Kick-off: ocean bottom seismometer

Our marine geophysics group records air-gun shots on the deep sea floor and needs its own free-fall, self-surfacing ocean bottom seismometer. It goes over the side, sinks, records, and comes back up when the ship calls it. We will build 30 a year for our own surveys and reuse what comes back.

What it has to do
- Work at 6,000 m for 40 days (960 hours).
- Record ground motion in three directions from 5 to 40 Hz.
- Level its sensors by itself on slopes up to 25°.
- Answer our ships' deck units, which call at around 10 kHz, and leave the floor on command or at a preset time. It should surface within 4 hours of the command.
- No single failure should keep it on the floor.
- Be findable at night in a swell, by eye and by radio.

Handling
- Launch mass at most 115 kg.
- Deck space at most 1.6 × 1.2 m, and 0.6 m high without its lifting gear, so that a full set fits on the aft deck.
- Hangs from the ship's crane hook, with snatches to 3 g.
- A hand fending it off the ship's side may push with 250 N on its highest rigid point.
- Touches down at 1.2 m/s, sometimes on hard ground, and must still be able to leave.

Environment
- Sea water and open deck, −2 to 40 °C.

Cost
- At most €15,000 each in bought parts and shop work.
- Whatever stays on the sea floor is lost on every dive, so keep that share under €300.

Processes and suppliers are open. Please come back with a layout, the sums behind it, and a frank list of what it does not achieve.

# The design

**What the sea floor and the deck ask**

At 6,000 m the pressure is 1,030 × 9.81 × 6,000 = 61 MPa. Everything hollow must bear that, and plastics shrink under it. I plan with 90 kg, and the pieces add up to about 83 kg. At 3 g a four-legged bridle pulls up with 90 × 3 × 9.81 / 4 = 660 N at each leg, and I check with 750 N. For a hard landing I allow 3 kN on the tie at each side.

**One glass sphere as float and housing**

Titanium housings with separate floats would work, but would eat most of the €15,000. A bought 432 mm glass sphere does both jobs. It displaces 43 kg of sea water and weighs 17.7 kg, which leaves 25 kg of lift. A 330 mm sphere of the same proportions displaces 19 kg and weighs about 8 kg. Its 11 kg of lift would be used up by the roughly 11 kg of batteries, sensors and mounts inside, with none left for frame, legs and transducer.

The sphere sits in a yellow HDPE hard hat, 5 mm thick, between sixteen EPDM pads and two felt ones. Sixty shells a year do not pay for an injection mould, so they are thermoformed, with 5° of draft and rounded corners, and routed. Upper and lower shells have the same shape and differ only in their holes. A laser-cut 316 frame under the flange ties hat and legs together.

The frame carries the bridle too. If the ropes were knotted under the HDPE crown and it tore, 83 kg would fall. So each rope passes through a nylon seat beside a leg and is knotted under the steel. The eye for the hook stands about 1.26 m up, which keeps the taut ropes some 5 mm off the hat's shoulder and over 40 mm off flasher and transducer. The rope is polypropylene, which floats, so that the slack bridle stands clear of the anchor.

**An anchor that is cheap to lose**

The anchor is mild steel bar, tube and plate: two Ø95 × 300 ballasts with a 12.7 mm wall, four Ø22 bars and four end rings, about 33 kg. In water that is 33 × (1 − 1,025/7,850) = 29 kg. Solid ballasts would add 18 kg and land the instrument too fast. Concrete of 2,400 kg/m³ would need 50 kg for the same pull, and five times the volume. The steel is sawn, welded and painted. The crossings are clamped with U-bolts, so the anchor travels flat and the ballasts can be set to the saddles.

Each long bar lies 3 mm deep in a flat on the cross bar, which keeps the ballast from rolling.

**Letting go when something has failed**

A motor latch needs a shaft seal at 61 MPa and can jam with silt. An electrolytic link has no moving seal: current eats a bare steel neck. One link a side would be simplest, but then both must part. So each side has a drop bar that hangs from two links and bears up under an arched lug on the ballast. When either link parts, the bar swings down on the other and out of the arch. From its hinge the bar, with the parted link's eye still on its end, reaches 40 + 10 = 50 mm, and the hinge stands 52 mm above the ballast, so it can hang plumb. If the eye's loose tail turns down it reaches 55 mm, and must fold aside on the ballast.

One circuit feeds both front links, another both rear links. Either circuit alone frees both sides.

A link parts after 12 minutes at 0.2 A, or 144 C. In cold water two links share about 0.27 A, so they take 144 / 0.135 = 1,070 s, or 18 minutes. Sample links must confirm this.

The neck is 0.8 × 4.5 mm. If a pair shares 3 kN as 60 to 40, one link carries 1.8 kN of its rated 3 kN, or 500 MPa in hard-rolled steel.

**Holding the instrument tight to the ground**

Ground motion reaches the sphere through four curved saddles on the ballast. An M8 bolt and eight disc springs a side pull them down with about 790 N. The long bars stand off centre, so the heavier side of the anchor is about 17.5 kg. At 3 g it pulls 17.5 × 3 × 9.81 = 515 N, so on the crane the saddles stay seated with a third of their preload in reserve. If they lift, the links still hold.

The links must be insulated from the legs, so they hang from milled acetal bridges. Steel bushes carry each leg's clamping force through the plastics. At the flange bolts, case clamps and transducer posts, where plastic itself is clamped, disc springs follow its shrinking.

**Levelling without a motor**

On a 25° slope a fixed geophone cannot work properly. A motor gimbal costs power and adds a failure. Three 4.5 Hz geophones in a PVC block therefore hang in two crossed hinges on F686 ball bearings. Block and geophones weigh about 0.48 kg and displace 0.21 kg of oil, with the weight some 13 mm below the pivot. At 30° that gives 0.27 × 9.81 × 0.013 × sin 30° = 0.017 N m, far above the friction of four small bearings. One degree from level only 0.0006 N m is left, against friction and the leads' stiffness. Silicone oil of 200,000 cSt lets the block settle slowly and locks it to the cup at seismic frequencies. A rubber ring stops it at 30° in any direction.

**Bedding things in glass that shrinks**

At depth the bore shrinks by about 2.6 mm (500 MPa × 0.8 / 63,000 MPa × 404 mm). Nothing rigid may touch it. The oil cup lies on 3 mm of flexible adhesive, the deck's mounting ring on about 5 mm. Deck, tray and four ribs are routed PVC, cemented into a box to stay stiff within the recorded band.

**Power and electronics**

Four 12 V, 15 Ah alkaline packs hold 720 Wh. Even 0.7 W all the time would use 0.7 × 960 = 672 Wh; the mean is about 0.2 W. The release has its own lithium pack in its own case, so a flat recorder cannot strand the instrument.

That case is turned from 7075, Ø70 with a 54.5 bore. At its thinnest free ring, the Ø56.6 thread relief, the hoop stress is 2 × 61 × 35² / (35² − 28.3²) = 350 MPa, against a yield of about 480. It is hard anodised and carries a zinc anode.

**Lamp, radio and transducer**

Beacon and whip together are 941 mm long. Upright they would break the 0.6 m height limit, so beacon and flasher lie along the hat. Half of the battery packs stand high and the transducer sits to one side, so that the instrument heels afloat and lifts lamp and whip.

The transducer looks up from two M12 posts. A push of 250 N at its top gives 250 × 177 / 2 = 22 N m at each post's foot. The 2,450 N preload keeps a Ø19 sleeve from tipping up to 2,450 × 9.5 = 23 N m. That is nearly at the limit, but the M12 rod alone, with its preload, would see only about 270 MPa of its 450.

**Cables that cannot be mixed up**

Link plugs have 2 pins, the transducer 3 and the sphere line 4, and all are locked by screwed sleeves or rings. The two link plugs can be swapped with each other, which does no harm, as both circuits are fired. The front link wires pass behind the legs, clear of lug and drop bar.

**Building and turning round**

The gimbal is closed and filled first, then levelled with the deck in the wet adhesive. The sphere is shut dry, evacuated and taped. Hat, legs, transponder and aids follow. On deck the instrument is set on a new anchor, each drop bar is passed through its lug with one link on it, closed with the second, and tensioned. New recorder batteries mean opening the sphere.

**Check against the brief**

- 6,000 m: met by rating for sphere and transducer (6,700 m), lamp and radio (7,300 m) and connectors (700 bar). The release case is to be pressure tested; its barrel holds by calculation.
- 40 days: met at the mean of 0.2 W, with 192 of 720 Wh, which leaves room for what the cold costs the cells. The release pack gives 3 mA × 960 h = 2.9 of its 11 Ah while it listens.
- 5 to 40 Hz in three directions: to be tested. The geophones work from 4.5 Hz and 125 samples a second are enough for 40 Hz, but the recorder's firmware is still to be written. Resonance of sphere and deck is estimated near 70 to 80 Hz.
- 25° slope: to be tested. The stop allows 30°, but how near to level the block settles against friction and leads must be measured, in cold oil too.
- Call near 10 kHz, or a preset time: to be tested. Transducer and release board are there; the controller's firmware is still to be written, and the range must be measured.
- Surface within 4 hours: to be tested. I estimate 51 N of net lift, only a tenth of the weight that comes back, so each instrument must be weighed in water. With a drag coefficient of 1 on the 0.227 m² flange that is 0.66 m/s, or 2.5 hours, plus 18 minutes.
- No single failure: missed. Links, leads, plugs and burn circuits are doubled, but release battery, controller and release case are single, and so is the sphere, the only float. The rear links need their own battery and timer in the sphere, wired out through another connector in the glass, at some cost in lift. The circuit, the battery's size and what they leave of the 51 N of lift have still to be worked out. No cheap float replaces the sphere: may it stay an exception? Each side also hangs on one drop bar, so the bar's fall must be tested in silt, on a 25° slope and with the cross bars bent.
- Findable at night: to be tested afloat.
- 115 kg: met, about 83 kg.
- 1.6 × 1.2 × 0.6 m: met, 1.42 × 1.01 × 0.55 m, over the sphere's lead. The whip's tip stands 130 mm beyond the anchor and needs care on deck, where it can trip someone. The beacon stays where it is, as moving it back would lower the whip afloat. Instead each instrument comes with an orange foam ball, 80 mm across, which the tip wears on deck; even with it the length stays under 1.5 m. The ball is taken off at launch, so the model, which shows the instrument as it dives, leaves it out.
- 3 g on the hook: to be tested. The ties hold by calculation, but the bridle legs share the load unevenly. If two opposite legs carry everything, each pulls 90 × 3 × 9.81 / 2 = 1,320 N, 24 mm from a leg's rod. That bends the frame with 1,320 × 24 × 108 / 132 = 26 N m, or 180 MPa, where 316 yields at about 205. The twist between the two sides comes on top, so the frame may bend for good. The twist must be added to the sum and the frame thickened to suit; a proof lift on any two legs must then show that it still carries.
- 250 N push: to be tested. The rods stay below yield, but the sleeves are close to tipping and press hard on the acetal at one edge. Wider sleeves and washers would ease both, and have to be sized.
- Landing at 1.2 m/s: missed on paper. The cross bars' ends will bend on rock, so their section and overhang must be sized anew for that blow, and the sinking speed reckoned again with them. With solid ballasts the instrument would be pulled down with 44 × 9.81 − 51 = 381 N and, by a rough drag sum, sink at 1.5 m/s. The tubes leave 29 × 9.81 − 51 = 233 N, or 1.5 × √(233 / 381) = 1.17 m/s, at the cost of some hold on the ground. The sum is rough, so the speed must be measured.
- −2 to 40 °C and sea water: to be tested as a whole.
- €15,000 and €300: not costed. The glass sphere, the common shell shape and the plain steel anchor serve them, but both totals must be added up from quotes.

Two more points stay open. On soft ooze the hat's lower crown, 23 mm above the floor, can touch the mud. Vents let water under it, but the suction must be worked out against the 51 N of lift, and the legs lengthened if it is too strong. And as both circuits are fired, both links of a side will often part; its drop bar is then lost and counts towards the €300.

The rear links' own battery and timer are not in the model yet. Building waits for them, for the sums and changes still open above, and for your answer on the sphere.

design.py (build123d, millimetres) builds the pieces and their assembly, and ends with product, the parts list, where each made piece names the folder of its shop programs. Its other words: bodies: what moves as one, the first standing still; joins: how the copies of a body hold; joints: a tree, each at 0 in the pose drawn; after: joints that move first; holds_by: the pair that keeps a setting, or hand, or load; lifts_off: kept on by its weight, or free to be pulled out; stops: copies that meet at the end of a range; cables: drawn only; order: each copy with the way it comes from, and how far; show: about six seconds of the product at work; comes_out: pulls right out; yearly: how many are made in a year; spec: the ratings, loads, sizes and flows of such a product; drives: what moves each axis; tolerances: datums, sizes and fits that matter, by piece. Part 1 of 4:

FILE: design.py
"""Free-fall, self pop-up ocean bottom seismometer.

A glass sphere in a polyethylene hard hat stands on four saddles on an expendable steel anchor and is tied
down at each ballast by a drop bar that hangs from two electrolytic links; either link lets it fall.
Three geophones hang in an oil-damped gimbal in the bottom of the sphere.
"""
from math import acos, asin, atan2, cos, degrees, hypot, radians, sin, sqrt, tan

from build123d import *


# ---------------------------------------------------------------- threads
PITCH = {3: 0.5, 4: 0.7, 5: 0.8, 6: 1, 8: 1.25, 12: 1.75}  # ISO metric coarse
TAP_DRILL = {3: 2.5, 4: 3.3, 5: 4.2, 6: 5, 8: 6.8, 12: 10.2}
CLEAR = {3: 3.4, 4: 4.5, 5: 5.5, 6: 6.6, 8: 9, 12: 13.5}
UNF_D, UNF_PITCH, UNF_DRILL = 11.11, 1.27, 9.9  # 7/16-20 UNF of underwater bulkhead connectors
LOCK_D, LOCK_PITCH = 15.875, 1.411  # 5/8-18 UNF of their locking sleeves
WASHER_T, WIDE_T, WAVE_T = 1.6, 2, 0.5  # ISO 7089, M6 and M8; ISO 7093, M8, where a sleeve or nut bears on plastic; DIN 137
LEAD_IN = 0.5

# ---------------------------------------------------------------- anchor
BAR_D = 22.225  # 7/8 inch round
CROSS_L = 1010
CROSS_X = 315  # the cross bars are slid to the saddles' pitch before the U-bolts are tightened
CROSS_FLAT_W, CROSS_FLAT_DEPTH = 15.875, 3  # the long bars are clamped on these flats, which key the ballast against rolling
LONG_Y, RING_PITCH, LONG_SHIFT = 270, 1170, -65  # the long bars stand off centre, away from the transducer
RING_D, RING_WALL, RING_H = 114.3, 6.35, 45  # 4 1/2 x 1/4 inch tube
RING_NOTCH, RING_LAP = 22.6, 3
LONG_L = round(RING_PITCH - RING_D + 2 * (RING_WALL + RING_LAP))
BALLAST_D, BALLAST_WALL, BALLAST_L, BALLAST_X = 95.25, 12.7, 300, 269  # 3 3/4 x 1/2 inch tube; solid bar would land too fast
U_BOLT_D, U_BOLT_LEG, U_BOLT_THREAD, U_BOLT_Y = 8, 53, 25, 16
U_BOLT_X = (BAR_D + U_BOLT_D) / 2
PLATE_W, PLATE_T, PLATE_R = 58, 7.94, 5
LUG_W, LUG_GAP, LUG_BOW, LUG_R, LUG_T, LUG_SEAT_W, LUG_SEAT_DEPTH = 46, 30, 11, (3, 16), 7.94, 9.525, 6  # radii: inside, outside
CROSS_Z = U_BOLT_D + BAR_D / 2
LONG_Z = CROSS_Z + BAR_D - CROSS_FLAT_DEPTH
BALLAST_Z = CROSS_Z + sqrt(((BALLAST_D + BAR_D) / 2) ** 2 - (CROSS_X - BALLAST_X) ** 2)
BALLAST_TOP = BALLAST_Z + BALLAST_D / 2

# ---------------------------------------------------------------- legs and release
LEG_X, LEG_Y = 247, 66  # the same pattern, turned, holds the other four flange bolts
LINK_X = BALLAST_X - LEG_X
SADDLE_T, SADDLE_W, SADDLE_Y, SADDLE_ARC, SADDLE_R = 3.04, 60, 80, 130, 48  # the radius leaves room for the ballast's paint
FOOT_T, FOOT_R, FOOT_HALF = 7.94, 6, [(-52, 14), (-13, 48), (-13, 78), (6, 108), (38, 108), (38, 56), (67, 14)]  # corners, from the line of the legs
WINDOW_Y, WINDOW_NOTCH, WINDOW_R = 40, 6.5, 2  # a loose drop bar falls through; the notch stops the foot from sliding along the ballast
WINDOW_HALF = [(-40, WINDOW_NOTCH), (-2, WINDOW_Y), (35, WINDOW_Y), (38, WINDOW_NOTCH), (55, WINDOW_NOTCH)]  # the lug leaves through it, also when the instrument first rolls 30 degrees about a ballast
SLEEVE_D, SLEEVE_WALL, SLEEVE_LONG, SLEEVE_SHORT = 15.875, 3, 85, 20
BUSH_D, BUSH_WALL, BRIDGE_HOLE, FLANGE_HOLE = 12.7, 2, 13.5, 14.3  # bushes carry each leg's clamping force through the plastics, which shrink at depth
BRIDGE_T, BRIDGE_X, BRIDGE_L, BRIDGE_NOSE, BRIDGE_R = 35, (-14, 14, 40), 160, 54, 8
GUIDE_W, GUIDE_DEPTH, GUIDE_END, GUIDE_R = 22.4, 13, 4.5, 4.8  # keeps the tensioner from turning
CATHODE_T, CATHODE_W, CATHODE_X, CATHODE_DROP, CATHODE_BEND = 1.52, 64, (-14, 6.5), 30, 2
CATHODE_SCREWS, CATHODE_TAP = [(-6, -12), (-6, 12)], 16
TERMINAL_Y, TERMINAL_DROP, TERMINAL_T, TERMINAL_W, TERMINAL_BOOT, TERMINAL_BOOT_D = 24, 21, 1, 10, (9, 25), 7
LINK_T, LINK_R, LINK_PITCH, LINK_HOLE, LINK_WAIST, NECK = 5, 10, 30, 12.5, 8, (0.8, 4.5, 1)  # bare neck: thick, wide, long
LINK_LIP, LINK_TAPER = 1.4, 6  # the potting runs out toward the neck, which lies open to the sea
LINK_LEAD_Z, LINK_SOCKET, LINK_BOOT = -3, (4, 12), (9, 27)  # socket and screwed boot: diameter, end
EYE_FLANGE, EYE_PLAY, EYE_LEAD_IN, EYE_BUSH_BORE, EYE_BUSH_T = 16, 0.1, 0.3, 10, 1.5  # two flanged bushes insulate each eye a second time
EYE_SLEEVE_BORE, EYE_SLEEVE_T = 6.2, 2  # the screw clamps this sleeve, steel on steel, and not the potting
EYE_M, EYE_Y, EYE_RISE, EYE_RUN = 6, 20, 52, 0.2  # screw; place of the lower eyes, from the lug and the ballast's top; running play
EYE_W = LINK_T + 2 * (EYE_BUSH_T + EYE_RUN)
EYE_BUSH = (LINK_HOLE - EYE_PLAY, EYE_BUSH_BORE, LINK_T / 2 - EYE_PLAY, EYE_BUSH_T)  # outside, bore, length, flange
EYE_SLEEVE = (EYE_BUSH_BORE - EYE_RUN, EYE_SLEEVE_BORE, EYE_W, EYE_SLEEVE_T)
DROP_L, DROP_W, DROP_H, DROP_CHEEK, DROP_NOSE = 57, 19.05, 15.875, 6, 16
DROP_BACK, DROP_REACH = -EYE_W / 2 - DROP_CHEEK, EYE_Y + DROP_L / 2
DROP_HANG = 90  # plumb under the link that is left
DROP_SWING = round(DROP_HANG + degrees(asin((WINDOW_Y - EYE_Y) / hypot(DROP_REACH, DROP_H / 2)) - atan2(DROP_H / 2, DROP_REACH)), 1)  # to the window's edge
TENSIONER_W, TENSIONER_L, TENSIONER_Z, TENSIONER_CHEEK = 22.225, 57.15, (-8, 8, 24), 8  # it can be drawn up 5 and let down 3
TENSIONER_BACK = -EYE_W / 2 - TENSIONER_CHEEK
PRELOAD_DISC = (16, 8.2, 0.9, 1.03)  # outside, bore, thick, high; 1.25 high when free: 790 N
LINK_DISCS, FLANGE_DISCS, CLAMP_DISCS = (8, 1), (2, 1), (4, 3)  # in series, nested; a tension bolt is turned until its stack has gone from 10 to 8.2 high
FOOT_Z = BALLAST_TOP + SADDLE_T
BRIDGE_Z = FOOT_Z + FOOT_T + SLEEVE_LONG + WIDE_T
BRIDGE_TOP = BRIDGE_Z + BRIDGE_T
FRAME_Z = BRIDGE_TOP + WIDE_T + SLEEVE_SHORT
EYE_Z = BALLAST_TOP + EYE_RISE
ROD_SHORT, ROD_LONG = 182, 272

# ---------------------------------------------------------------- hard hat
HAT_R, WALL = 230, 5
FLANGE_W, FLANGE_SIDE, FLANGE_CORNER = 540, 180, 12
CROWN_R, CROWN_AT, CROWN_H, DRAFT = 169, 202, 247, 5  # the crown's radius, at the height of the flasher
BEACON_AT = 192  # below the centre; the beacon clears the cross bar by 22
DISH_RIM, DISH_FLOOR, DISH_H = 128, 108, 226
FLANGE_BLEND, SHOULDER_BLEND, CROWN_BLEND, DISH_BLEND = 4, 12, 20, 12
BRIDLE_Y, BRIDLE_HOLE, BRIDLE_ROOM, ROPE_D, KNOT_D, DRAIN_R, DRAIN_HOLE = 42, 12.3, 16, 6, 18, 141, 9  # holes: in the frame, in the shells
SEAT_D, SEAT_T, SEAT_BORE, SEAT_MOUTH, SEAT_SPIGOT, SEAT_BARB, SEAT_TIP, SEAT_SLIT = 20, 4, 7, 9, 12, 13, 2.5, 1.5  # keeps the rope off the steel frame's edges
VENT_HOLE, VENT_R = 25, 80  # let water under the lower dish, so that it does not suck on the mud
OPENING_D, CONNECTOR_TILT = 64, 20  # room for fingers round the connector's locking ring
OPENING_X = -(DISH_H - WALL / 2) * tan(radians(CONNECTOR_TILT))
LEAD_HOLE, LEAD_IN_R, LEAD_IN_ANGLE = 21, 140, -97  # the holes pass the lead's plug with its captive locking sleeve
LEAD_OUT_ANGLE, LEAD_OUT_Z = 35, 195
GROMMET_D, GROMMET_BEAD, GROMMET_BORE, GROMMET_GROOVE, GROMMET_LIP = 25, 24, 8, 6, 2  # slit, to go on after the plug has passed the hole
PORT_HOLE, PORT_HOLE_R = 16, 94
FRAME_T, FRAME_INSET, FRAME_BORE = 6.35, 5, 470
CENTRE_Z = FRAME_Z + FRAME_T + WALL
FLANGE_TOP = CENTRE_Z + WALL
FLANGE_BOLTS = [(i * LEG_Y, j * LEG_X) for j in (-1, 1) for i in (-1, 1)]
SPARE_HOLES = [(LEG_X, 0), (0, LEG_X), (-LEG_X, 0), (0, -LEG_X)]
LEGS = [(i * LEG_X, j * LEG_Y) for i in (-1, 1) for j in (-1, 1)]
BRIDLE_POINTS = [(i * LEG_X, j * BRIDLE_Y) for i, j in ((1, 1), (-1, 1), (-1, -1), (1, -1))]  # beside the legs, so that the frame bends little
CROWN_PAD_W, CROWN_PAD_T = 100, 8  # polyester felt
SIDE_PAD_D, SIDE_PAD_T, SIDE_PAD_LATITUDE, SIDE_PADS = 50, 10, 15, 8  # solid EPDM, 70 Shore A, on each half: the sphere rings above the recorded band

# ---------------------------------------------------------------- flasher and beacon
AID_D, AID_END, AID_SKEW = 43, 115, 4  # both lie a little askew, and the whip passes well inside the anchor's ring
FLASHER_CAP, FLASHER_BODY, FLASHER_NECK, FLASHER_LENS = 36, 390, 60, 50
BEACON_L, AID_THREAD, AID_PITCH, AID_SPIGOT, WHIP_THREAD = 510, 30, 1.5, 15, 16
BEACON_CAP, BEACON_NOSE, BEACON_NOSE_D, SEAM_W, SEAM_DEPTH = 36, 45, 26, 1.5, 0.8
WHIP, WHIP_BEAD = [(0, 22), (15, 15), (175, 12), (195, 8), (425, 7)], 12  # length along it, diameter; the bead on its tip
CRADLE_H, CRADLE_X, CRADLE_FOOT, CRADLE_FACE, CRADLE_BACK, CRADLE_R = 28, (-82, 127), 96, -17, 0, 5
HEEL_Y, HEEL_RELIEF, HEEL_RELIEF_DEPTH, HEEL_ROOT = -37, 14, 4.5, 4.2  # afloat, the tube's butt stands on the cradle's heel
CRADLE_SLOT, CRADLE_SLOT_DEPTH, CRADLE_SCREW_X, CRADLE_SEAT, CRADLE_HEAD = 20, 3.5, 34, -5.5, 14  # the tube keeps the screws from backing out
BACKING_W, BACKING_BACK, BACKING_R = 92, 25, 3
BAND_X, BAND_W, BAND_T, WORM_L, WORM_H, WORM_LEAN = 68, 12, 0.7, 16, 7, 15
LINER_W, LINER_T, LINER_SQUEEZE, LINER_ARC = 16, 3, 0.6, 210  # rubber keeps the band tight when rail and tube shrink at depth
BAND_R = AID_D / 2 + LINER_T - LINER_SQUEEZE
CROWN_CURVE = CROWN_R / cos(radians(DRAFT))
CRADLE_CURVE = CROWN_CURVE + (CROWN_AT - BEACON_AT) * tan(radians(DRAFT))
AID_Y = CRADLE_FACE - sqrt((AID_D / 2) ** 2 - (CRADLE_SLOT / 2) ** 2)

# ---------------------------------------------------------------- transponder
CASE_X, CASE_RISE, CASE_JOINT_Y = 312, 30, -30
CASE_D, CASE_BORE, BARREL_L = 70, 54.5, 238
SEAL_D, SEAL_L, SEAL_PLAY, CASE_THREAD, CASE_PITCH = 58, 12, 0.08, 56, 1.5
BARREL_THREAD_END, BARREL_RELIEF, BARREL_RELIEF_D = 27, 4, 56.6
SPIGOT_L, SPIGOT_RELIEF, SPIGOT_RELIEF_D, PLUG_BORE = 26, 3, 53.6, 46
GROOVE_W, GROOVE_DEPTH, GROOVE_AT, CORD = 3.15, 2, 4.5, 2.5  # O-ring of 2.5, squeezed 20 %
CAP_L, CAP_ROUND, HEAD_L, HEAD_CHAMFER = 27, 10, 115, 2
CAP_POCKET, HEAD_NOSE, HEAD_FLOOR, PORT_SPREAD = 24, 6, 92, 11.5
VALVE_RECESS_D, VALVE_RECESS, VALVE_H = 28, 12, 11
ANODE_D, ANODE_H, ANODE_STUD, ANODE_TAP, ANODE_X = 13, 15, 7, 9, -25  # zinc, between the aluminium head and its stainless connectors
HEAD_PORTS = [(i * PORT_SPREAD, j * PORT_SPREAD) for i in (-1, 1) for j in (-1, 1)]
CARRIER_L, CARRIER_D, CARRIER_RING, CARRIER_WALL, CARRIER_FLANGE, CARRIER_RAIL = 186, 45.4, 5, 2, 53.8, (19.5, 21.5, 1)  # rails: inside, outside, top
CARRIER_FLOOR, CARRIER_BOSS, CARRIER_BOSS_D, CARRIER_PILOT = (-9, -6), (-12, -3), 7, 2.3
CARRIER_KEY_Z, CARRIER_KEY_R, CARRIER_KEY_HOLE, CARRIER_RIB, CARRIER_KEEL, CARRIER_NOTCH = -29, 20.6, 3.2, 8, (4, 22), (6.5, 11)  # a set screw in the head's nose keys it
RELEASE_PACK_D, RELEASE_PACK_L, PACK_PAD_T, PACK_PAD_BORE = 53, 104, 10, 30  # the pads are open-cell foam, and let gas through to the valve
CLAMP_T, CLAMP_R, CLAMP_BACK, CLAMP_PLAY, CLAMP_CORNER = 24, 46, -82, 0.1, 7
CLAMP_EAR, CLAMP_EAR_H, CLAMP_SLIT, PINCH_X = 62, 32, 3, 53
CLAMP_RECESS_D, CLAMP_RECESS = 17, 12.5  # the leg's nut lies in the recess
POST_X, POST_M, POST_L, POST_TAP, POST_SUNK = 272, 12, 155, 26, 23
POST_SLEEVE_D, POST_SLEEVE_L, POST_WASHER = 19.05, 58, (24, 13, 2.5)  # washer ISO 7089
POST_DISC, POST_DISCS = (23, 12.2, 1.5, 1.7), (4, 1)  # 2 high when free: 2450 N, so that the sleeves stay seated under a push from any side
CASE_Z = FLANGE_TOP + CASE_RISE
CLAMP_TOP = CASE_Z + CLAMP_R
TRANSDUCER_X, CAN_D, CAN_H, CAN_FLANGE, CAN_FLANGE_T, CAN_SCREW_R = 338, 125, 76, 160, 8, 72
CAN_FACE_D = 105
CAN_BELLY, CAN_NECK, CAN_CONE, CAN_DEPTH, CAN_LEAD = 84, 30, 76, 92, 84
COLLAR_T, COLLAR_W, COLLAR_X, COLLAR_CUT, COLLAR_R = 38, 164, (-82, 90), 48, 16
COLLAR_BORE, COLLAR_TAP = 86, 20
COLLAR_Z = CLAMP_TOP + POST_SLEEVE_L + 2 * POST_WASHER[2]
PORT_SEAL, PORT_CORD, PORT_GROOVE, PORT_FLANGE, PORT_FLANGE_T = 13, 2, (2.7, 1.55), 21, 3  # face seal of every connector
CONNECTOR_AF, CONNECTOR_HEX, CONNECTOR_L, CONNECTOR_THREAD, NIPPLE_D, CONTACT_D, PLUG_GRIP = 16, 8, 18, 12.7, 13, 9, 8
WET_PLUG_D, WET_PLUG_SHOULDER, WET_PLUG_TAIL, WET_PLUG_L = 14, 20, 10, 40
LOCK_SLEEVE_D, LOCK_GRIP, LOCK_LIP, LOCK_PLAY = 20, 9, 3, 0.4

# ---------------------------------------------------------------- sphere; heights are from its centre
GLASS_R, GLASS_BORE_R, GLASS_HOLE, GLASS_FLAT, GLASS_SPOT = 216, 202, 11.4, 26, 0.4
PORT_TILT, PORT_ANGLE = 25, 132
PENETRATOR_D, PENETRATOR_AF, PENETRATOR_HEX, PENETRATOR_H, PENETRATOR_STUD, PORT_H = 24, 19, 10, 26, 35, 12
TOP_PLUG_D, TOP_PLUG_H, TOP_PLUG_SHOULDER, TOP_PLUG_NECK, TOP_PLUG_LEAD, TOP_PLUG_BOOT, TOP_RING_D = 22, 26, 9, 13, 19, 25, 32
FLUTES, FLUTE_R, FLUTE_DEPTH = 8, 4, 1.5  # the locking ring's grip
SEAT_WASHER_T, UNF_NUT_AF, UNF_NUT_H = 2, 17.5, 6
GLASS_DISC = (25, 12.2, 1.5, 1.8)  # outside, bore, thick, high; 2.05 high when free: 1.8 kN
BUTYL_W, BUTYL_T, BUTYL_PRESSED, TAPE_W, TAPE_T = 24, 1.5, 1.2, 50, 0.5  # the tape is stretched on and flattens the strip
BEDDING, RING_BEDDING, SPACER_D, SPACER_TIP, MOUNT_SPACERS = 3, 5, 10, 8.4, 6  # flexible adhesive takes up the shrinking of the glass; rubber spacers set its thickness
MOUNT_Z, MOUNT_T, MOUNT_CONE, MOUNT_BORE, MOUNT_SCREW_R, MOUNT_SCREWS, MOUNT_TAP = -53, 20, 14, 348, 182, 8, 15
DECK_D, DECK_T, DECK_BORE, DECK_WINDOW, DECK_WINDOW_AT, DECK_FITTING_AT = 383, 8, 60, 32, (45, 145), 108
BOARD_WINDOW_INSET, BOARD_WINDOW_R = 11, 12  # the deck is open under the boards
TRAY_D, TRAY_W, TRAY_T, TRAY_BORE, TRAY_NOTCH_W, TRAY_NOTCH_END = 328, 200, 10, 160, 26, 86  # it stands 5 clear of the oil cup and its trunnions
RIB_AT, RIB_T, RIB_H, RIB_L, LONG_RIB_FOOT, CROSS_RIB_KNEE = 81.5, 3, 69, 296, 268, 22  # four ribs make a box of deck and tray, which rings above the recorded band
RIB_SLOT, TAB_AT, TAB_W, TAB_H, TAB_ROOT = 3.175, 115, 20, 7, 2
PACK, PACK_R, STRAP_W, STRAP_T, STRAP_SLOT = (68, 136, 65), 118, 20, 1.5, 5  # eight D cells
PACK_FLOOR, PACK_PLAY = 4, 0.6  # each pack stands in a pocket, and its strap only holds it down
GAUGE_D, GAUGE_H, DESICCANT_D, DESICCANT_H, STUD_L = 50, 18, 48, 30, 14
REED, REED_X = (8, 24, 7), 184
CLOCK, CLOCK_X, CLOCK_SCREW_Y, CLOCK_TAP = (40, 50, 15), -56, 18, 6
DECK_Z = MOUNT_Z + MOUNT_T
DECK_TOP = DECK_Z + DECK_T
TRAY_Z = DECK_Z - RIB_H - TRAY_T
STRAP_Y = PACK[1] / 2 + STRAP_SLOT / 2 - 0.5
MOUNT_SEAT = GLASS_BORE_R - RING_BEDDING  # of the ring's cone, from the centre
MOUNT_R = [(MOUNT_SEAT + z * sin(radians(MOUNT_CONE))) / cos(radians(MOUNT_CONE)) for z in (MOUNT_Z, DECK_Z)]

# ---------------------------------------------------------------- gimbal; heights are from its pivot
PIVOT_Z, SWING = -118, 30
CUP_D, CUP_WAIST, CUP_BORE, CUP_RIM, CUP_BAND = 150, 136, 128, 20, -10
CUP_LEDGE, CUP_LEDGE_D, CUP_CONE, CUP_FLOOR, CUP_FLOOR_D, CUP_SPACER_TILT = -44, 118, -67, -76, 50, 16
LID_SCREW_R, LID_SCREWS, LID_TAP = 69.5, 6, 8
LID_FLANGE, LID_SPIGOT, LID_GROOVE_AT, LID_D, LID_BORE, LID_H, LID_TOP, LID_EDGE, LID_LEAD_IN = 6, 10, 3, 122, 116, 52, 8, 2, 1.5
FEED_THREAD, FEED_PITCH, FEED_H, FILL_X, FILL_THREAD, FILL_PITCH, FILL_SEAL_T = 12, 1.5, 12, 40, 8, 1, 1
HOOP_D, HOOP_BORE, HOOP_H, HOOP_FLAT, HOOP_LEAD_IN = 94, 74, 18, 44, 0.3
BEARING_BORE, BEARING_RACE, BEARING_D, BEARING_W, BEARING_FLANGE, BEARING_BALL, BEARING_PRESS, END_PLAY = 6, 8.2, 13, 5, (15, 1.1), 2, 0.01, 0.15  # F686
TRUNNION_SEAT, TRUNNION_D, TRUNNION_PRESS, TRUNNION_HEAD, TRUNNION_HEAD_T, TRUNNION_SPOT, TRUNNION_TAP = 74, 13, 0.04, 15.5, 6, 15.875, 10
PIN_SHOULDER, PIN_JOURNAL, PIN_TAP, PIN_GROOVE_W, PIN_GROOVE_D, PIN_WASHER_T, PIN_SET_L = 8, 5.99, 8, 4, 5, 0.5, 10
BLOCK_D, BLOCK_Z = 50, (-68, 42)
GEOPHONE_D, GEOPHONE_L, POCKET_D, POCKET_FLOOR = 25.4, 36, 25.6, 17  # the pockets' depth balances the block
GEOPHONE_Z = (6, -19, -48)  # floor of the upright one, axes of the X and Y ones
LEAD_GROOVE_W, LEAD_GROOVE_AT, LEAD_GROOVE_FLOOR = 3.175, 8, 20.5
STOP_T, STOP_PLAY = 6, 0.2
STOP_BORE = round(2 * (BLOCK_D / 2 - CUP_LEDGE * sin(radians(SWING))) / cos(radians(SWING)), 1)
CUP_BASE_R = GLASS_BORE_R - BEDDING
CUP_HEEL = -PIVOT_Z - sqrt(CUP_BASE_R**2 - (CUP_WAIST / 2) ** 2)
CUP_BOTTOM = -PIVOT_Z - CUP_BASE_R
BEARING_SEAT = HOOP_FLAT + BEARING_FLANGE[1] - BEARING_W
BEARING_FACE = BEARING_SEAT + BEARING_W + END_PLAY

# ---------------------------------------------------------------- boards
BOARD_T, BOARD_R, BOARD_HOLE, BOARD_MARGIN, STANDOFF_L, STANDOFF_AF = 1.6, 3, 3.2, 4.5, 12, 5.5
AMPLIFIER, AMPLIFIER_Y = (90, 60), -85
RECORDER, RECORDER_Y = (120, 76), 83
RELEASE, BOARD_SPAN = (172, 38), 150  # a board longer than the span has screws in its middle too
PLUG_PITCH, PLUG_W, PLUG_H = 2.5, 5.75, 9.8  # JST XH
AMPLIFIER_PLUGS = {"J1": (6, -22, 24), "J2": (8, 20, 24)}  # poles, x, y
RECORDER_PLUGS = {"J1": (2, -44, 32), "J2": (2, -32, 32), "J3": (2, 32, 32), "J4": (2, 44, 32), "J5": (8, 20, -32), "J6": (4, -36, -32), "J7": (2, 44, -32), "J10": (5, -30, 2)}
RELEASE_PLUGS = {"J1": (2, -71, 13), "J2": (3, 9, 0), "J3": (2, 80, 4), "J4": (2, 80, -4), "J5": (4, 68, -12)}
BOARD_Z = DECK_TOP + STANDOFF_L

UP = (Align.CENTER, Align.CENTER, Align.MIN)
DOWN = (Align.CENTER, Align.CENTER, Align.MAX)


# ================================================================ sketches and features
def polar(r, angle):
    return r * cos(radians(angle)), r * sin(radians(angle))


def circle_of(r, count, start=0):
    return [polar(r, start + k * 360 / count) for k in range(count)]


def board_holes(size):
    return [(i * (size[0] / 2 - BOARD_MARGIN), j * (size[1] / 2 - BOARD_MARGIN)) for i in ((-1, 0, 1) if size[0] > BOARD_SPAN else (-1, 1)) for j in (-1, 1)]


def four(x, y):
    return [(i * x, j * y) for i in (-1, 1) for j in (-1, 1)]


def outline(points, plane=Plane.XY):
    """A closed sketch through (u, v) or (u, v, corner radius)."""
    with BuildSketch() as sketch:
        with BuildLine():
            Polyline(*[p[:2] for p in points], close=True)
        make_face()
        for u, v, r in (p for p in points if len(p) == 3):
            fillet(sketch.vertices().sort_by_distance((u, v, 0))[0], r)
    return plane * sketch.sketch


def half_section(*points):
    """The section of a round piece, as (radius, height)."""
    return outline(points, Plane.XZ)


def octagon(inset=0):
    a, b = FLANGE_W / 2 - inset, FLANGE_SIDE / 2 - inset * tan(radians(22.5))
    return outline([(*p, FLANGE_CORNER) for p in ((a, -b), (a, b), (b, a), (-b, a), (-a, b), (-a, -b), (-b, -a), (b, -a))])


def core_depth(m, depth):
    return depth + 3 * PITCH[m]


def tapped(m, depth):
    """Blind tapped holes at the current locations."""
    Cylinder(m / 2, depth, align=DOWN, mode=Mode.SUBTRACT)
    Cylinder(TAP_DRILL[m] / 2, core_depth(m, depth), align=DOWN, mode=Mode.SUBTRACT)


def facing(origin, z_dir, x_dir=None):
    return Plane(origin, x_dir=x_dir, z_dir=z_dir).location


def radial(r, angle, z=0):
    """On a round piece's skin, with Z outward."""
    return facing((*polar(r, angle), z), (*polar(1, angle), 0), (0, 0, 1))


def meridian(tilt, angle):
    """Z along a radius of the sphere, so far from its pole."""
    return Rot(0, 0, angle) * Rot(0, tilt, 0)


def crown_radius(z):
    return CROWN_R + (CROWN_AT - z) * tan(radians(DRAFT))


def on_crown(z, angle):
    """On the crown's wall, with Y inward."""
    return Rot(0, 0, angle + 90) * Pos(0, -crown_radius(z), z) * Rot(-DRAFT, 0, 0)


CRADLE_PLACES = [on_crown(CROWN_AT, -90 + AID_SKEW), on_crown(BEACON_AT, -90 - AID_SKEW)]
LEAD_PLACES = [on_crown(LEAD_OUT_Z, LEAD_OUT_ANGLE) * Rot(90, 0, 0), Pos(*polar(LEAD_IN_R, LEAD_IN_ANGLE), CROWN_H)]
PENETRATORS = [meridian(CONNECTOR_TILT, 180), meridian(PORT_TILT, PORT_ANGLE)]


# ================================================================ anchor
def make_long_bar():
    with BuildPart() as bar:
        Cylinder(BAR_D / 2, LONG_L)
    return bar.part


def make_cross_bar():
    with BuildPart() as bar:
        Cylinder(BAR_D / 2, CROSS_L)
        with Locations(*[radial(BAR_D / 2, -90, j * LONG_Y) for j in (-1, 1)]):  # the welding jig clocks the bar by them too
            Box(CROSS_FLAT_W, BAR_D, CROSS_FLAT_DEPTH, align=DOWN, mode=Mode.SUBTRACT)
    return bar.part


def make_ballast():
    with BuildPart() as ballast:
        Cylinder(BALLAST_D / 2, BALLAST_L)
        Hole(BALLAST_D / 2 - BALLAST_WALL)
        with BuildSketch(Plane.XZ.offset(BALLAST_D / 2)):  # the lug stands in this slot to be welded, flush with the ends of its floor
            Rectangle(BALLAST_D, LUG_SEAT_W)
        extrude(amount=-LUG_SEAT_DEPTH, mode=Mode.SUBTRACT)
    return ballast.part


def make_end_ring():
    with BuildPart() as ring:
        Cylinder(RING_D / 2, RING_H, align=UP)
        Hole(RING_D / 2 - RING_WALL)
        with Locations(radial(0, 0)):  # the bar is welded into this notch
            Cylinder(RING_NOTCH / 2, RING_D, align=UP, mode=Mode.SUBTRACT)
    return ring.part


def make_anchor_lug():
    """A smooth arch over the drop bar; from the ballast's top."""
    seat, (inner, outer) = EYE_RISE + DROP_H / 2, LUG_R
    half = [(LUG_GAP / 2, seat, inner), (LUG_GAP / 2, -LUG_SEAT_DEPTH), (LUG_W / 2, -LUG_SEAT_DEPTH), (LUG_W / 2, seat + LUG_BOW, outer)]
    with BuildPart() as lug:
        extrude(outline(half + [(-x, *rest) for x, *rest in reversed(half)]), LUG_T)
    return lug.part


def make_crossing_plate():
    with BuildPart() as plate:
        with BuildSketch():
            RectangleRounded(PLATE_W, PLATE_W, PLATE_R)
        extrude(amount=PLATE_T)
        with GridLocations(2 * U_BOLT_X, 2 * U_BOLT_Y, 2, 2):
            Hole(CLEAR[8] / 2)
    return plate.part


def make_u_bolt():
    with BuildPart() as bolt:
        with BuildLine(Plane.XZ) as path:
            Line((-U_BOLT_X, U_BOLT_LEG), (-U_BOLT_X, 0))
            ThreePointArc((-U_BOLT_X, 0), (0, -U_BOLT_X), (U_BOLT_X, 0))
            Line((U_BOLT_X, 0), (U_BOLT_X, U_BOLT_LEG))
        with BuildSketch(Plane.XY.offset(U_BOLT_LEG)):
            with Locations((-U_BOLT_X, 0)):
                Circle(U_BOLT_D / 2)
        sweep(path=path.line)
    return bolt.part


# ================================================================ legs and release
def make_saddle():
    with BuildPart() as saddle:
        with BuildSketch(Plane.XZ):
            with BuildLine():
                CenterArc((0, 0), SADDLE_R, 90 - SADDLE_ARC / 2, SADDLE_ARC)
                offset(amount=SADDLE_T, side=Side.RIGHT)
            make_face()
        extrude(amount=SADDLE_W / 2, both=True)
    return saddle.part


def make_foot_plate():
    with BuildPart() as foot:
        with BuildSketch():
            for half, r, mode in ((FOOT_HALF, FOOT_R, Mode.ADD), (WINDOW_HALF, WINDOW_R, Mode.SUBTRACT)):
                add(outline([(x, -y, r) for x, y in half] + [(x, y, r) for x, y in reversed(half)]), mode=mode)
        extrude(amount=FOOT_T)
        with GridLocations(0, 2 * LEG_Y, 1, 2):
            Hole(8 / 2)  # M8
    return foot.part


def tube(d, bore, length):
    with BuildPart() as piece:
        Cylinder(d / 2, length, align=UP)
        Hole(bore / 2)
    return piece.part


def make_long_sleeve():
    return tube(SLEEVE_D, SLEEVE_D - 2 * SLEEVE_WALL, SLEEVE_LONG)


def make_short_sleeve():
    return tube(SLEEVE_D, SLEEVE_D - 2 * SLEEVE_WALL, SLEEVE_SHORT)


def make_post_sleeve():
    return tube(POST_SLEEVE_D, POST_SLEEVE_D - 2 * SLEEVE_WALL, POST_SLEEVE_L)


def make_bridge_bush():
    return tube(BUSH_D, BUSH_D - 2 * BUSH_WALL, BRIDGE_T)


def make_flange_bush():
    return tube(BUSH_D, BUSH_D - 2 * BUSH_WALL, 2 * WALL)


def guide_outline():
    """Open through the bridge's nose."""
    mouth, y = BRIDGE_X[2] + GUIDE_W / 2, GUIDE_W / 2
    return outline([(GUIDE_END, -y, GUIDE_R), (mouth, -y, GUIDE_R), (mouth, y, GUIDE_R), (GUIDE_END, y, GUIDE_R)])


def bridge_outline():
    (back, end, nose), y, n = BRIDGE_X, BRIDGE_L / 2, BRIDGE_NOSE / 2
    return outline([(*p, BRIDGE_R) for p in ((back, -y), (end, -y), (nose, -n), (nose, n), (end, y), (back, y))])


def make_release_bridge():
    """Insulates the links from the legs, and guides the tensioner."""
    with BuildPart() as bridge:
        extrude(bridge_outline(), BRIDGE_T)
        extrude(guide_outline(), GUIDE_DEPTH, mode=Mode.SUBTRACT)
        with GridLocations(0, 2 * LEG_Y, 1, 2):
            Hole(BRIDGE_HOLE / 2)
        with Locations((LINK_X, 0)):
            Hole(CLEAR[8] / 2)
        with Locations(*[facing((x, y, 0), (0, 0, -1)) for x, y in CATHODE_SCREWS]):
            tapped(5, CATHODE_TAP)
    return bridge.part


def make_cathode():
    (back, face), t = CATHODE_X, CATHODE_T
    with BuildPart() as cathode:
        side = [(back, 0), (back, -t), (face - t, -t, CATHODE_BEND), (face - t, -CATHODE_DROP), (face, -CATHODE_DROP), (face, 0, CATHODE_BEND + t)]
        extrude(outline(side, Plane.XZ), CATHODE_W / 2, both=True)
        with Locations(*CATHODE_SCREWS):
            Hole(CLEAR[5] / 2)
        with Locations(*[facing((face, j * TERMINAL_Y, -TERMINAL_DROP), (1, 0, 0)) for j in (-1, 1)]):  # a terminal for each burn channel
            Hole(CLEAR[5] / 2, t)
    return cathode.part


EYE_HOLES = [Pos(0, j * EYE_Y) * radial(0, 0) for j in (-1, 1)]


def make_tensioner():
    """Slides in the bridge's guide, drawn up by an M8 bolt; the upper eyes of two links are screwed to its cheek."""
    (low, step, top), back = TENSIONER_Z, TENSIONER_BACK
    with BuildPart() as block:
        with Locations((back, 0, step)):
            Box(TENSIONER_W, TENSIONER_W, top - step, align=(Align.MIN, Align.CENTER, Align.MIN))
            Box(TENSIONER_CHEEK, TENSIONER_L, step - low, align=(Align.MIN, Align.CENTER, Align.MAX))
        Hole(8 / 2)  # M8, right through
        with Locations(*EYE_HOLES):
            Hole(EYE_M / 2)  # M6
    return block.part


def make_drop_bar():
    """Hangs between two links and bears up under the lug's arch; when either parts, it swings down on the other and out of the arch."""
    with BuildPart() as bar:
        with BuildSketch():
            with Locations((DROP_BACK, 0)):
                Rectangle(DROP_CHEEK, DROP_L, align=(Align.MIN, Align.CENTER))
                Rectangle(DROP_W, DROP_NOSE, align=(Align.MIN, Align.CENTER))
        extrude(amount=DROP_H / 2, both=True)
        with Locations(*EYE_HOLES):
            Hole(EYE_M / 2)  # M6
    return bar.part


def flanged_bush(d, bore, length, flange):
    """From the flange's underside."""
    with BuildPart() as bush:
        Cylinder(EYE_FLANGE / 2, flange, align=UP)
        Cylinder(d / 2, length, align=DOWN)
        chamfer(bush.edges().group_by(Axis.Z)[0], EYE_LEAD_IN)
        Hole(bore / 2)
    return bush.part


def make_eye_sleeve():
    return flanged_bush(*EYE_SLEEVE)


def make_eye_bush():
    return flanged_bush(*EYE_BUSH)


def link_half(lead):
    """A potted eye with half of the bare neck; the two halves part in the neck's middle."""
    reach = LINK_PITCH / 2 - NECK[2] / 2
    with BuildPart() as link:
        with BuildSketch(Plane.YZ):
            Circle(LINK_R)
            Polygon((-LINK_R, 0), (-LINK_WAIST / 2, -reach), (LINK_WAIST / 2, -reach), (LINK_R, 0), align=None)
            Circle(LINK_HOLE / 2, mode=Mode.SUBTRACT)
        extrude(amount=LINK_T / 2, both=True)
        for i in (-1, 1):
            bevel = [(i * LINK_LIP / 2, -reach), (i * LINK_T / 2, -reach), (i * LINK_T / 2, LINK_TAPER - reach)]
            extrude(outline(bevel, Plane.XZ), LINK_R, both=True, mode=Mode.SUBTRACT)
        with Locations((0, 0, -reach)):
            Box(NECK[0], NECK[1], NECK[2] / 2, align=DOWN)
        if lead:
            with Locations(facing((0, LINK_SOCKET[1], LINK_LEAD_Z), (0, 1, 0))):
                Cylinder(LINK_SOCKET[0] / 2, LINK_SOCKET[1] - LINK_HOLE / 2, align=DOWN)
                Cylinder(LINK_BOOT[0] / 2, LINK_BOOT[1] - LINK_SOCKET[1], align=UP)
    return link.part


def make_release_link():
    return link_half(True)


def make_release_link_stub():
    return link_half(False)


# ================================================================ hard hat
def hat_line():
    """The outer skin from the flange to the middle of the dish."""
    slope, foot = tan(radians(DRAFT)), crown_radius(0)
    shoulder_z = (foot * slope + sqrt(HAT_R**2 * (1 + slope**2) - foot**2)) / (1 + slope**2)
    heel, shoulder = (sqrt(HAT_R**2 - WALL**2), WALL), (crown_radius(shoulder_z), shoulder_z)
    corner, rim, floor = (crown_radius(CROWN_H), CROWN_H), (DISH_RIM, CROWN_H), (DISH_FLOOR, DISH_H)
    edge = hypot(FLANGE_W, FLANGE_SIDE) / 2 + WALL
    with BuildSketch() as sketch:
        with BuildLine():
            Polyline((0, DISH_H), (0, -WALL), (edge, -WALL), (edge, WALL), heel)
            RadiusArc(heel, shoulder, -HAT_R)
            Polyline(shoulder, corner, rim, floor, (0, DISH_H))
        make_face()
        for point, r in ((heel, FLANGE_BLEND), (shoulder, SHOULDER_BLEND), (corner, CROWN_BLEND), (rim, DISH_BLEND), (floor, DISH_BLEND)):
            fillet(sketch.vertices().sort_by_distance((*point, 0))[0], r)
    return Wire([e for e in sketch.edges() if e.center().Y > WALL / 2 and e.center().X > 1])


def hat_section():
    skin = hat_line()
    side = Side.LEFT if skin.start_point().X > skin.end_point().X else Side.RIGHT
    return Plane.XZ * Face(skin.offset_2d(WALL, side=side))


def shell(upper):
    with BuildPart() as hat:
        revolve(hat_section(), Axis.Z)
        extrude(octagon(), 2 * CROWN_H, both=True, mode=Mode.INTERSECT)
        with Locations(*FLANGE_BOLTS, *SPARE_HOLES):
            Hole(CLEAR[8] / 2)
        with Locations(*LEGS):
            Hole(FLANGE_HOLE / 2)
        with Locations(*BRIDLE_POINTS):  # clear of the seats' barbs and of the ropes, also when the shell shrinks
            Hole(BRIDLE_ROOM / 2)
        with Locations(*circle_of(DRAIN_R, 4, 45)):  # let air out above and water out below
            Hole(DRAIN_HOLE / 2)
        with Locations(*[CRADLE_PLACES[0 if upper else 1] * facing((i * CRADLE_SCREW_X, 0, 0), (0, -1, 0)) for i in (-1, 1)]):
            Hole(CLEAR[8] / 2, 3 * WALL)
        if upper:
            with Locations((OPENING_X, 0)):
                Hole(OPENING_D / 2)
            with Locations(polar(PORT_HOLE_R, PORT_ANGLE)):
                Hole(PORT_HOLE / 2)
            with Locations(*LEAD_PLACES):
                Hole(LEAD_HOLE / 2, 2 * WALL)
        else:
            with Locations(*circle_of(VENT_R, 4)):
                Hole(VENT_HOLE / 2)
    return hat.part


def make_upper_shell():
    return shell(True)


def make_lower_shell():
    return shell(False)


def make_carrier_frame():
    with BuildPart() as frame:
        extrude(octagon(FRAME_INSET), FRAME_T)
        Hole(FRAME_BORE / 2)
        with Locations(*BRIDLE_POINTS):
            Hole(BRIDLE_HOLE / 2)
        with Locations(*FLANGE_BOLTS, *LEGS, *SPARE_HOLES):
            Hole(CLEAR[8] / 2)
    return frame.part


def make_crown_pad():
    with BuildPart() as pad:
        with BuildSketch():
            RectangleRounded(CROWN_PAD_W, CROWN_PAD_W, CROWN_PAD_W / 10)
        extrude(amount=CROWN_PAD_T)
    return pad.part


def make_side_pad():
    with BuildPart() as pad:
        Cylinder(SIDE_PAD_D / 2, SIDE_PAD_T, align=UP)
    return pad.part


def make_bridle_seat():
    """Lies between a knot and the carrier frame, and snaps into the frame; from its underside, on the rope's axis."""
    rim, spigot, barb, bore, mouth = SEAT_D / 2, SEAT_SPIGOT / 2, SEAT_BARB / 2, SEAT_BORE / 2, SEAT_MOUTH / 2
    top = SEAT_T + FRAME_T
    tip = top + SEAT_TIP
    with BuildPart() as seat:
        revolve(half_section((0, 0), (rim, 0), (rim, SEAT_T), (spigot, SEAT_T), (spigot, top), (barb, top), (spigot - LEAD_IN, tip), (0, tip)), Axis.Z)
        revolve(half_section((0, 0), (mouth, 0), (bore, mouth - bore), (bore, SEAT_T / 2), (mouth, SEAT_T), (mouth, tip), (0, tip)), Axis.Z, mode=Mode.SUBTRACT)
        with Locations(*[Pos(0, 0, SEAT_T) * Rot(0, 0, a) for a in (45, 135)]):
            Box(2 * SEAT_BARB, SEAT_SLIT, tip, align=UP, mode=Mode.SUBTRACT)
    return seat.part


def make_bridle_knot():
    with BuildPart() as knot:
        Sphere(KNOT_D / 2)
    return knot.part


def make_grommet():
    bore, groove, bead, r, low, lip = GROMMET_BORE / 2, LEAD_HOLE / 2, GROMMET_BEAD / 2, GROMMET_D / 2, -GROMMET_GROOVE, GROMMET_LIP
    with BuildPart() as grommet:
        revolve(half_section((bore, lip, 1), (bore, low - lip, 1), (groove - LEAD_IN, low - lip), (bead, low), (groove, low), (groove, 0), (r, 0, 0.8), (r, lip, 0.8)), Axis.Z)
    return grommet.part


def make_cable_clip():
    with BuildPart() as clip:
        with BuildSketch(Plane.YZ):
            with Locations((17, -6)):
                Circle(6)
            with Locations((4, 0)):
                Rectangle(26, WASHER_T, align=(Align.CENTER, Align.MAX))
            with Locations((17, -6)):
                Circle(4.4, mode=Mode.SUBTRACT)
        extrude(amount=10, both=True)
        Hole(8.4 / 2)
    return clip.part


# ================================================================ flasher and beacon
def cradle_outline():
    (left, right), foot, r = CRADLE_X, CRADLE_FOOT / 2, CRADLE_R
    toe = CRADLE_CURVE - sqrt(CRADLE_CURVE**2 - foot**2)
    relief, floor = AID_END - HEEL_RELIEF, CRADLE_FACE + HEEL_RELIEF_DEPTH
    heel = [(relief, CRADLE_FACE), (relief, floor, HEEL_ROOT), (AID_END, floor, HEEL_ROOT), (AID_END, HEEL_Y, r), (right, HEEL_Y, r)]
    plan = outline([(left, CRADLE_FACE, r), *heel, (right, CRADLE_BACK, r), (foot, CRADLE_BACK, r), (foot, toe), (-foot, toe), (-foot, CRADLE_BACK, r), (left, CRADLE_BACK, r)])
    with BuildSketch() as sketch:
        add(plan)
        with Locations((0, CRADLE_CURVE)):
            Circle(CRADLE_CURVE, mode=Mode.SUBTRACT)
    return sketch.sketch


def make_cradle():
    with BuildPart() as cradle:
        extrude(cradle_outline(), CRADLE_H / 2, both=True)
        with Locations(facing((0, CRADLE_FACE, 0), (0, -1, 0), (1, 0, 0))):  # the tube lies on this slot's edges
            Box(2 * AID_END - HEEL_RELIEF, CRADLE_SLOT, CRADLE_SLOT_DEPTH, align=DOWN, mode=Mode.SUBTRACT)
        with Locations(*[facing((i * CRADLE_SCREW_X, CRADLE_FACE, 0), (0, -1, 0)) for i in (-1, 1)]):
            CounterBoreHole(CLEAR[8] / 2, CRADLE_HEAD / 2, CRADLE_SEAT - CRADLE_FACE)
    return cradle.part


def backing_outline():
    with BuildSketch() as sketch:
        with Locations((0, CROWN_CURVE)):
            Circle(CROWN_CURVE - WALL)
        Rectangle(BACKING_W, BACKING_BACK, align=(Align.CENTER, Align.MIN), mode=Mode.INTERSECT)
        fillet(sketch.vertices(), BACKING_R)
    return sketch.sketch


def make_cradle_backing():
    with BuildPart() as backing:
        extrude(backing_outline(), CRADLE_H / 2, both=True)
        with Locations(*[facing((i * CRADLE_SCREW_X, BACKING_BACK, 0), (0, 1, 0)) for i in (-1, 1)]):
            Hole(8 / 2)  # M8
    return backing.part


def make_band_liner():
    """Drawn at its free thickness; the band squeezes it by a fifth."""
    with BuildPart() as liner:
        with BuildSketch(Plane.XY.rotated((180 - LINER_ARC / 2, 0, 0))):
            with Locations((0, BAND_R - LINER_T / 2)):
                Rectangle(LINER_W, LINER_T)
        revolve(axis=Axis.X, revolution_arc=LINER_ARC)
    return liner.part


def make_band_clamp():
    """Drawn tight round the lined tube and the cradle's rail."""
    r, corner = BAND_R, (CRADLE_BACK - AID_Y, CRADLE_H / 2)
    u, v = polar(r, degrees(atan2(corner[1], corner[0]) + acos(r / hypot(*corner))))
    with BuildSketch(Plane.YZ) as held:
        Circle(r)
        Polygon((u, -v), (corner[0], -corner[1]), corner, (u, v), align=None)
    with BuildPart() as band:
        with BuildSketch(Plane.YZ):
            add(held.sketch_local)
            offset(amount=BAND_T)
            add(held.sketch_local, mode=Mode.SUBTRACT)
        extrude(amount=BAND_W / 2, both=True)
    return band.part

def make_band_worm():
    """The clip's housing and screw; it sits on the band."""
    seat = BAND_R + BAND_T
    with BuildPart() as worm:
        with Locations((0, 0, seat - 2)):
            Box(BAND_W, WORM_L, WORM_H + 2, align=UP)
        with Locations(facing((0, -WORM_L / 2, seat + WORM_H / 2), (0, -1, 0))):
            Cylinder(WORM_H / 2 - 0.2, 5, align=UP)
        with Locations(radial(0, 0)):
            Cylinder(seat, 2 * BAND_W, mode=Mode.SUBTRACT)
    return worm.part


def make_flasher_cap():
    r = AID_D / 2
    with BuildPart() as cap:
        revolve(half_section((0, 0), (r - 2, 0, 3), (r - 2, 14), (r, 14), (r, FLASHER_CAP), (0, FLASHER_CAP)), Axis.Z)
        Cylinder(AID_THREAD / 2, FLASHER_CAP + AID_SPIGOT, align=UP)
    return cap.part


def make_flasher_body():
    with BuildPart() as body:
        Cylinder(AID_D / 2, FLASHER_BODY, align=UP)
        with Locations((0, 0, FLASHER_BODY), facing((0, 0, 0), (0, 0, -1))):
            Hole(AID_THREAD / 2, AID_SPIGOT + 2)
    return body.part


def make_flasher_neck():
    with BuildPart() as neck:
        Cylinder(AID_D / 2 + 1.5, FLASHER_NECK, align=UP)
        chamfer(neck.edges().filter_by(GeomType.CIRCLE), 1.5)
        Cylinder(AID_THREAD / 2, AID_SPIGOT, align=DOWN)
        with Locations((0, 0, FLASHER_NECK)):
            Hole(AID_THREAD / 2, AID_SPIGOT + 2)
    return neck.part


def make_flasher_lens():
    with BuildPart() as lens:
        revolve(half_section((0, 0), (AID_D / 2 - 3, 0), (AID_D / 2 - 3, FLASHER_LENS, 15), (0, FLASHER_LENS)), Axis.Z)
        Cylinder(AID_THREAD / 2, AID_SPIGOT, align=DOWN)
    return lens.part


def make_beacon():
    r, nose = AID_D / 2, BEACON_L - BEACON_NOSE
    seam = lambda z: [(r, z - SEAM_W), (r - SEAM_DEPTH, z - SEAM_W / 2), (r, z)]
    with BuildPart() as beacon:
        revolve(half_section((0, 0), (r, 0, 3), *seam(BEACON_CAP), *seam(nose), (BEACON_NOSE_D / 2, BEACON_L), (0, BEACON_L)), Axis.Z)
        with Locations((0, 0, BEACON_L)):
            Hole(WHIP_THREAD / 2, AID_SPIGOT + 2)
    return beacon.part


def make_beacon_whip():
    with BuildPart() as whip:
        revolve(half_section((0, 0), *[(d / 2, z) for z, d in WHIP], (0, WHIP[-1][0])), Axis.Z)
        Cylinder(WHIP_THREAD / 2, AID_SPIGOT, align=DOWN)
        with Locations((0, 0, WHIP[-1][0])):
            Sphere(WHIP_BEAD / 2)
    return whip.part


# ================================================================ transponder
def make_case_barrel():
    r, c = CASE_D / 2, LEAD_IN
    end = [(CASE_BORE / 2, BARREL_THREAD_END + BARREL_RELIEF), (BARREL_RELIEF_D / 2, BARREL_THREAD_END + BARREL_RELIEF), (BARREL_RELIEF_D / 2, BARREL_THREAD_END),
           (CASE_THREAD / 2, BARREL_THREAD_END), (CASE_THREAD / 2, SEAL_L + 2), (SEAL_D / 2, SEAL_L + 1), (SEAL_D / 2, 2), (SEAL_D / 2 + 0.7, 0), (r - c, 0), (r, c)]
    with BuildPart() as barrel:  # each end: O-ring bore, then M56 x 1.5
        revolve(half_section(*end, *[(x, BARREL_L - z) for x, z in reversed(end)]), Axis.Z)
    return barrel.part


def spigot():
    """From the thread's end to the shoulder of a plug for the barrel: M56 x 1.5, its relief, the O-ring's land."""
    land, root, thread, relief = (SEAL_D - SEAL_PLAY) / 2, SEAL_D / 2 - GROOVE_DEPTH, CASE_THREAD / 2, SPIGOT_RELIEF_D / 2
    return [(relief, -SPIGOT_L), (thread, thread - relief - SPIGOT_L), (thread, -SEAL_L - SPIGOT_RELIEF), (relief, -SEAL_L - SPIGOT_RELIEF),
            (relief, -SEAL_L), (land - LEAD_IN, -SEAL_L), (land, LEAD_IN - SEAL_L), (land, -GROOVE_AT - GROOVE_W), (root, -GROOVE_AT - GROOVE_W), (root, -GROOVE_AT),
            (land, -GROOVE_AT), (land, 0), (CASE_D / 2 - LEAD_IN, 0), (CASE_D / 2, LEAD_IN)]


def make_case_cap():
    floor = CAP_POCKET - SPIGOT_L
    with BuildPart() as cap:
        revolve(half_section(*spigot(), (CASE_D / 2, CAP_L, CAP_ROUND), (0, CAP_L), (0, floor), (PLUG_BORE / 2, floor), (PLUG_BORE / 2, -SPIGOT_L)), Axis.Z)
        with Locations((0, 0, CAP_L)):  # 7/16-20 UNF, for the relief valve
            CounterBoreHole(UNF_D / 2, VALVE_RECESS_D / 2, VALVE_RECESS)
    return cap.part


def make_case_head():
    r, bore, nose, end, c = CASE_D / 2, PLUG_BORE / 2, SPIGOT_RELIEF_D / 2, -SPIGOT_L - HEAD_NOSE, LEAD_IN
    with BuildPart() as head:
        revolve(half_section(*spigot(), (r, HEAD_L - HEAD_CHAMFER), (r - HEAD_CHAMFER, HEAD_L), (0, HEAD_L), (0, HEAD_FLOOR), (bore, HEAD_FLOOR),
                             (bore, end + c), (bore + c, end), (nose - c, end), (nose, end + c)), Axis.Z)
        with Locations(*[(x, y, HEAD_L) for x, y in HEAD_PORTS]):  # 7/16-20 UNF
            Hole(UNF_D / 2, HEAD_L - HEAD_FLOOR)
        with Locations(radial(nose, 90, CARRIER_KEY_Z)):
            Hole(3 / 2, nose - CARRIER_KEY_R)  # M3
        with Locations((ANODE_X, 0, HEAD_L)):
            tapped(5, ANODE_TAP)
    return head.part


def make_anode():
    return studded_can(ANODE_D, ANODE_H, ANODE_STUD)


def make_board_carrier():
    """Stands on the floor of the head's pocket; its flange is guided by the barrel."""
    r, half, (under, floor), (inner, outer, top) = CARRIER_D / 2, CARRIER_L / 2, CARRIER_FLOOR, CARRIER_RAIL
    key, rail = half - HEAD_FLOOR + CARRIER_KEY_Z, [(inner, under), (outer, floor), (outer, top), (inner, top), (inner, floor)]
    with BuildPart() as carrier:
        extrude(outline(rail + [(-y, z) for y, z in reversed(rail)], Plane.YZ), half, both=True)
        with Locations(*[(half - CARRIER_NOTCH[0] / 2, j * PORT_SPREAD) for j in (-1, 1)]):  # the lower ports' leads come up here
            Box(*CARRIER_NOTCH, CARRIER_D, mode=Mode.SUBTRACT)
        with Locations((0, 0, under)):
            Box(CARRIER_L, CARRIER_KEEL[0], CARRIER_KEEL[1] + under, align=DOWN)
        with BuildSketch(Plane.YZ.offset(key)):
            Circle(r)
            with Locations((0, floor)):
                Rectangle(CARRIER_D, r, align=(Align.CENTER, Align.MAX), mode=Mode.INTERSECT)
        extrude(amount=CARRIER_RIB / 2, both=True)
        for at, d in ((-half, CARRIER_FLANGE), (half - CARRIER_RING, CARRIER_D)):
            with BuildSketch(Plane.YZ.offset(at)):
                Circle(d / 2)
                Circle(r - CARRIER_WALL, mode=Mode.SUBTRACT)
            extrude(amount=CARRIER_RING)
        with Locations(*[(x, y, CARRIER_BOSS[0]) for x, y in board_holes(RELEASE)]):
            Cylinder(CARRIER_BOSS_D / 2, CARRIER_BOSS[1] - CARRIER_BOSS[0], align=UP)
        with Locations(*board_holes(RELEASE)):
            Hole(CARRIER_PILOT / 2, -CARRIER_BOSS[0])
        with Locations((key, 0, -CARRIER_KEY_R)):
            Cylinder(CARRIER_KEY_HOLE / 2, r, align=DOWN, mode=Mode.SUBTRACT)
    return carrier.part


def make_release_battery():
    with BuildPart() as pack:
        Cylinder(RELEASE_PACK_D / 2, RELEASE_PACK_L, align=UP)
        fillet(pack.edges().filter_by(GeomType.CIRCLE), 1)
    return pack.part


def make_battery_pad():
    return tube(RELEASE_PACK_D, PACK_PAD_BORE, PACK_PAD_T)


def clamp_outline():
    ear = CLAMP_EAR_H / 2
    back = outline([(CLAMP_BACK, -CASE_RISE), (0, -CASE_RISE), (0, CLAMP_R), (CLAMP_BACK, CLAMP_R, CLAMP_CORNER)])
    with BuildSketch() as sketch:
        add(back)
        Circle(CLAMP_R)
        Rectangle(CLAMP_EAR, CLAMP_EAR_H, align=(Align.MIN, Align.CENTER))
        roots = [(sqrt(CLAMP_R**2 - ear**2), j * ear, 0) for j in (-1, 1)] + [(-sqrt(CLAMP_R**2 - CASE_RISE**2), -CASE_RISE, 0)]
        fillet([sketch.vertices().sort_by_distance(p)[0] for p in roots], CLAMP_CORNER - 2)
    return sketch.sketch


def make_case_clamp():
    with BuildPart() as clamp:
        extrude(clamp_outline(), CLAMP_T / 2, both=True)
        Hole((CASE_D + CLAMP_PLAY) / 2)
        with Locations(facing((LEG_X - CASE_X, CLAMP_R, 0), (0, 1, 0))):
            Hole(CLEAR[8] / 2)
        with Locations(facing((LEG_X - CASE_X, -CASE_RISE, 0), (0, -1, 0))):
            Hole(CLAMP_RECESS_D / 2, CLAMP_RECESS)
        with Locations(facing((POST_X - CASE_X, CLAMP_R, 0), (0, 1, 0))):
            tapped(POST_M, POST_TAP)
        with Locations(facing((PINCH_X, CLAMP_EAR_H / 2, 0), (0, 1, 0))):
            Hole(CLEAR[6] / 2)
        Box(CLAMP_EAR, CLAMP_SLIT, CLAMP_T, align=(Align.MIN, Align.CENTER, Align.CENTER), mode=Mode.SUBTRACT)
    return clamp.part


def collar_outline():
    (back, front), y, cut, r = COLLAR_X, COLLAR_W / 2, COLLAR_CUT, COLLAR_R
    return outline([(back, -y, r), (front - cut, -y, r), (front, cut - y, r), (front, y - cut, r), (front - cut, y, r), (back, y, r)])


def make_collar():
    with BuildPart() as collar:
        extrude(collar_outline(), COLLAR_T)
        Hole(COLLAR_BORE / 2)
        with Locations(*[(POST_X - TRANSDUCER_X, j * LEG_Y) for j in (-1, 1)]):
            Hole(CLEAR[POST_M] / 2)
        with Locations(*[(*p, COLLAR_T) for p in circle_of(CAN_SCREW_R, 4)]):
            tapped(6, COLLAR_TAP)
    return collar.part
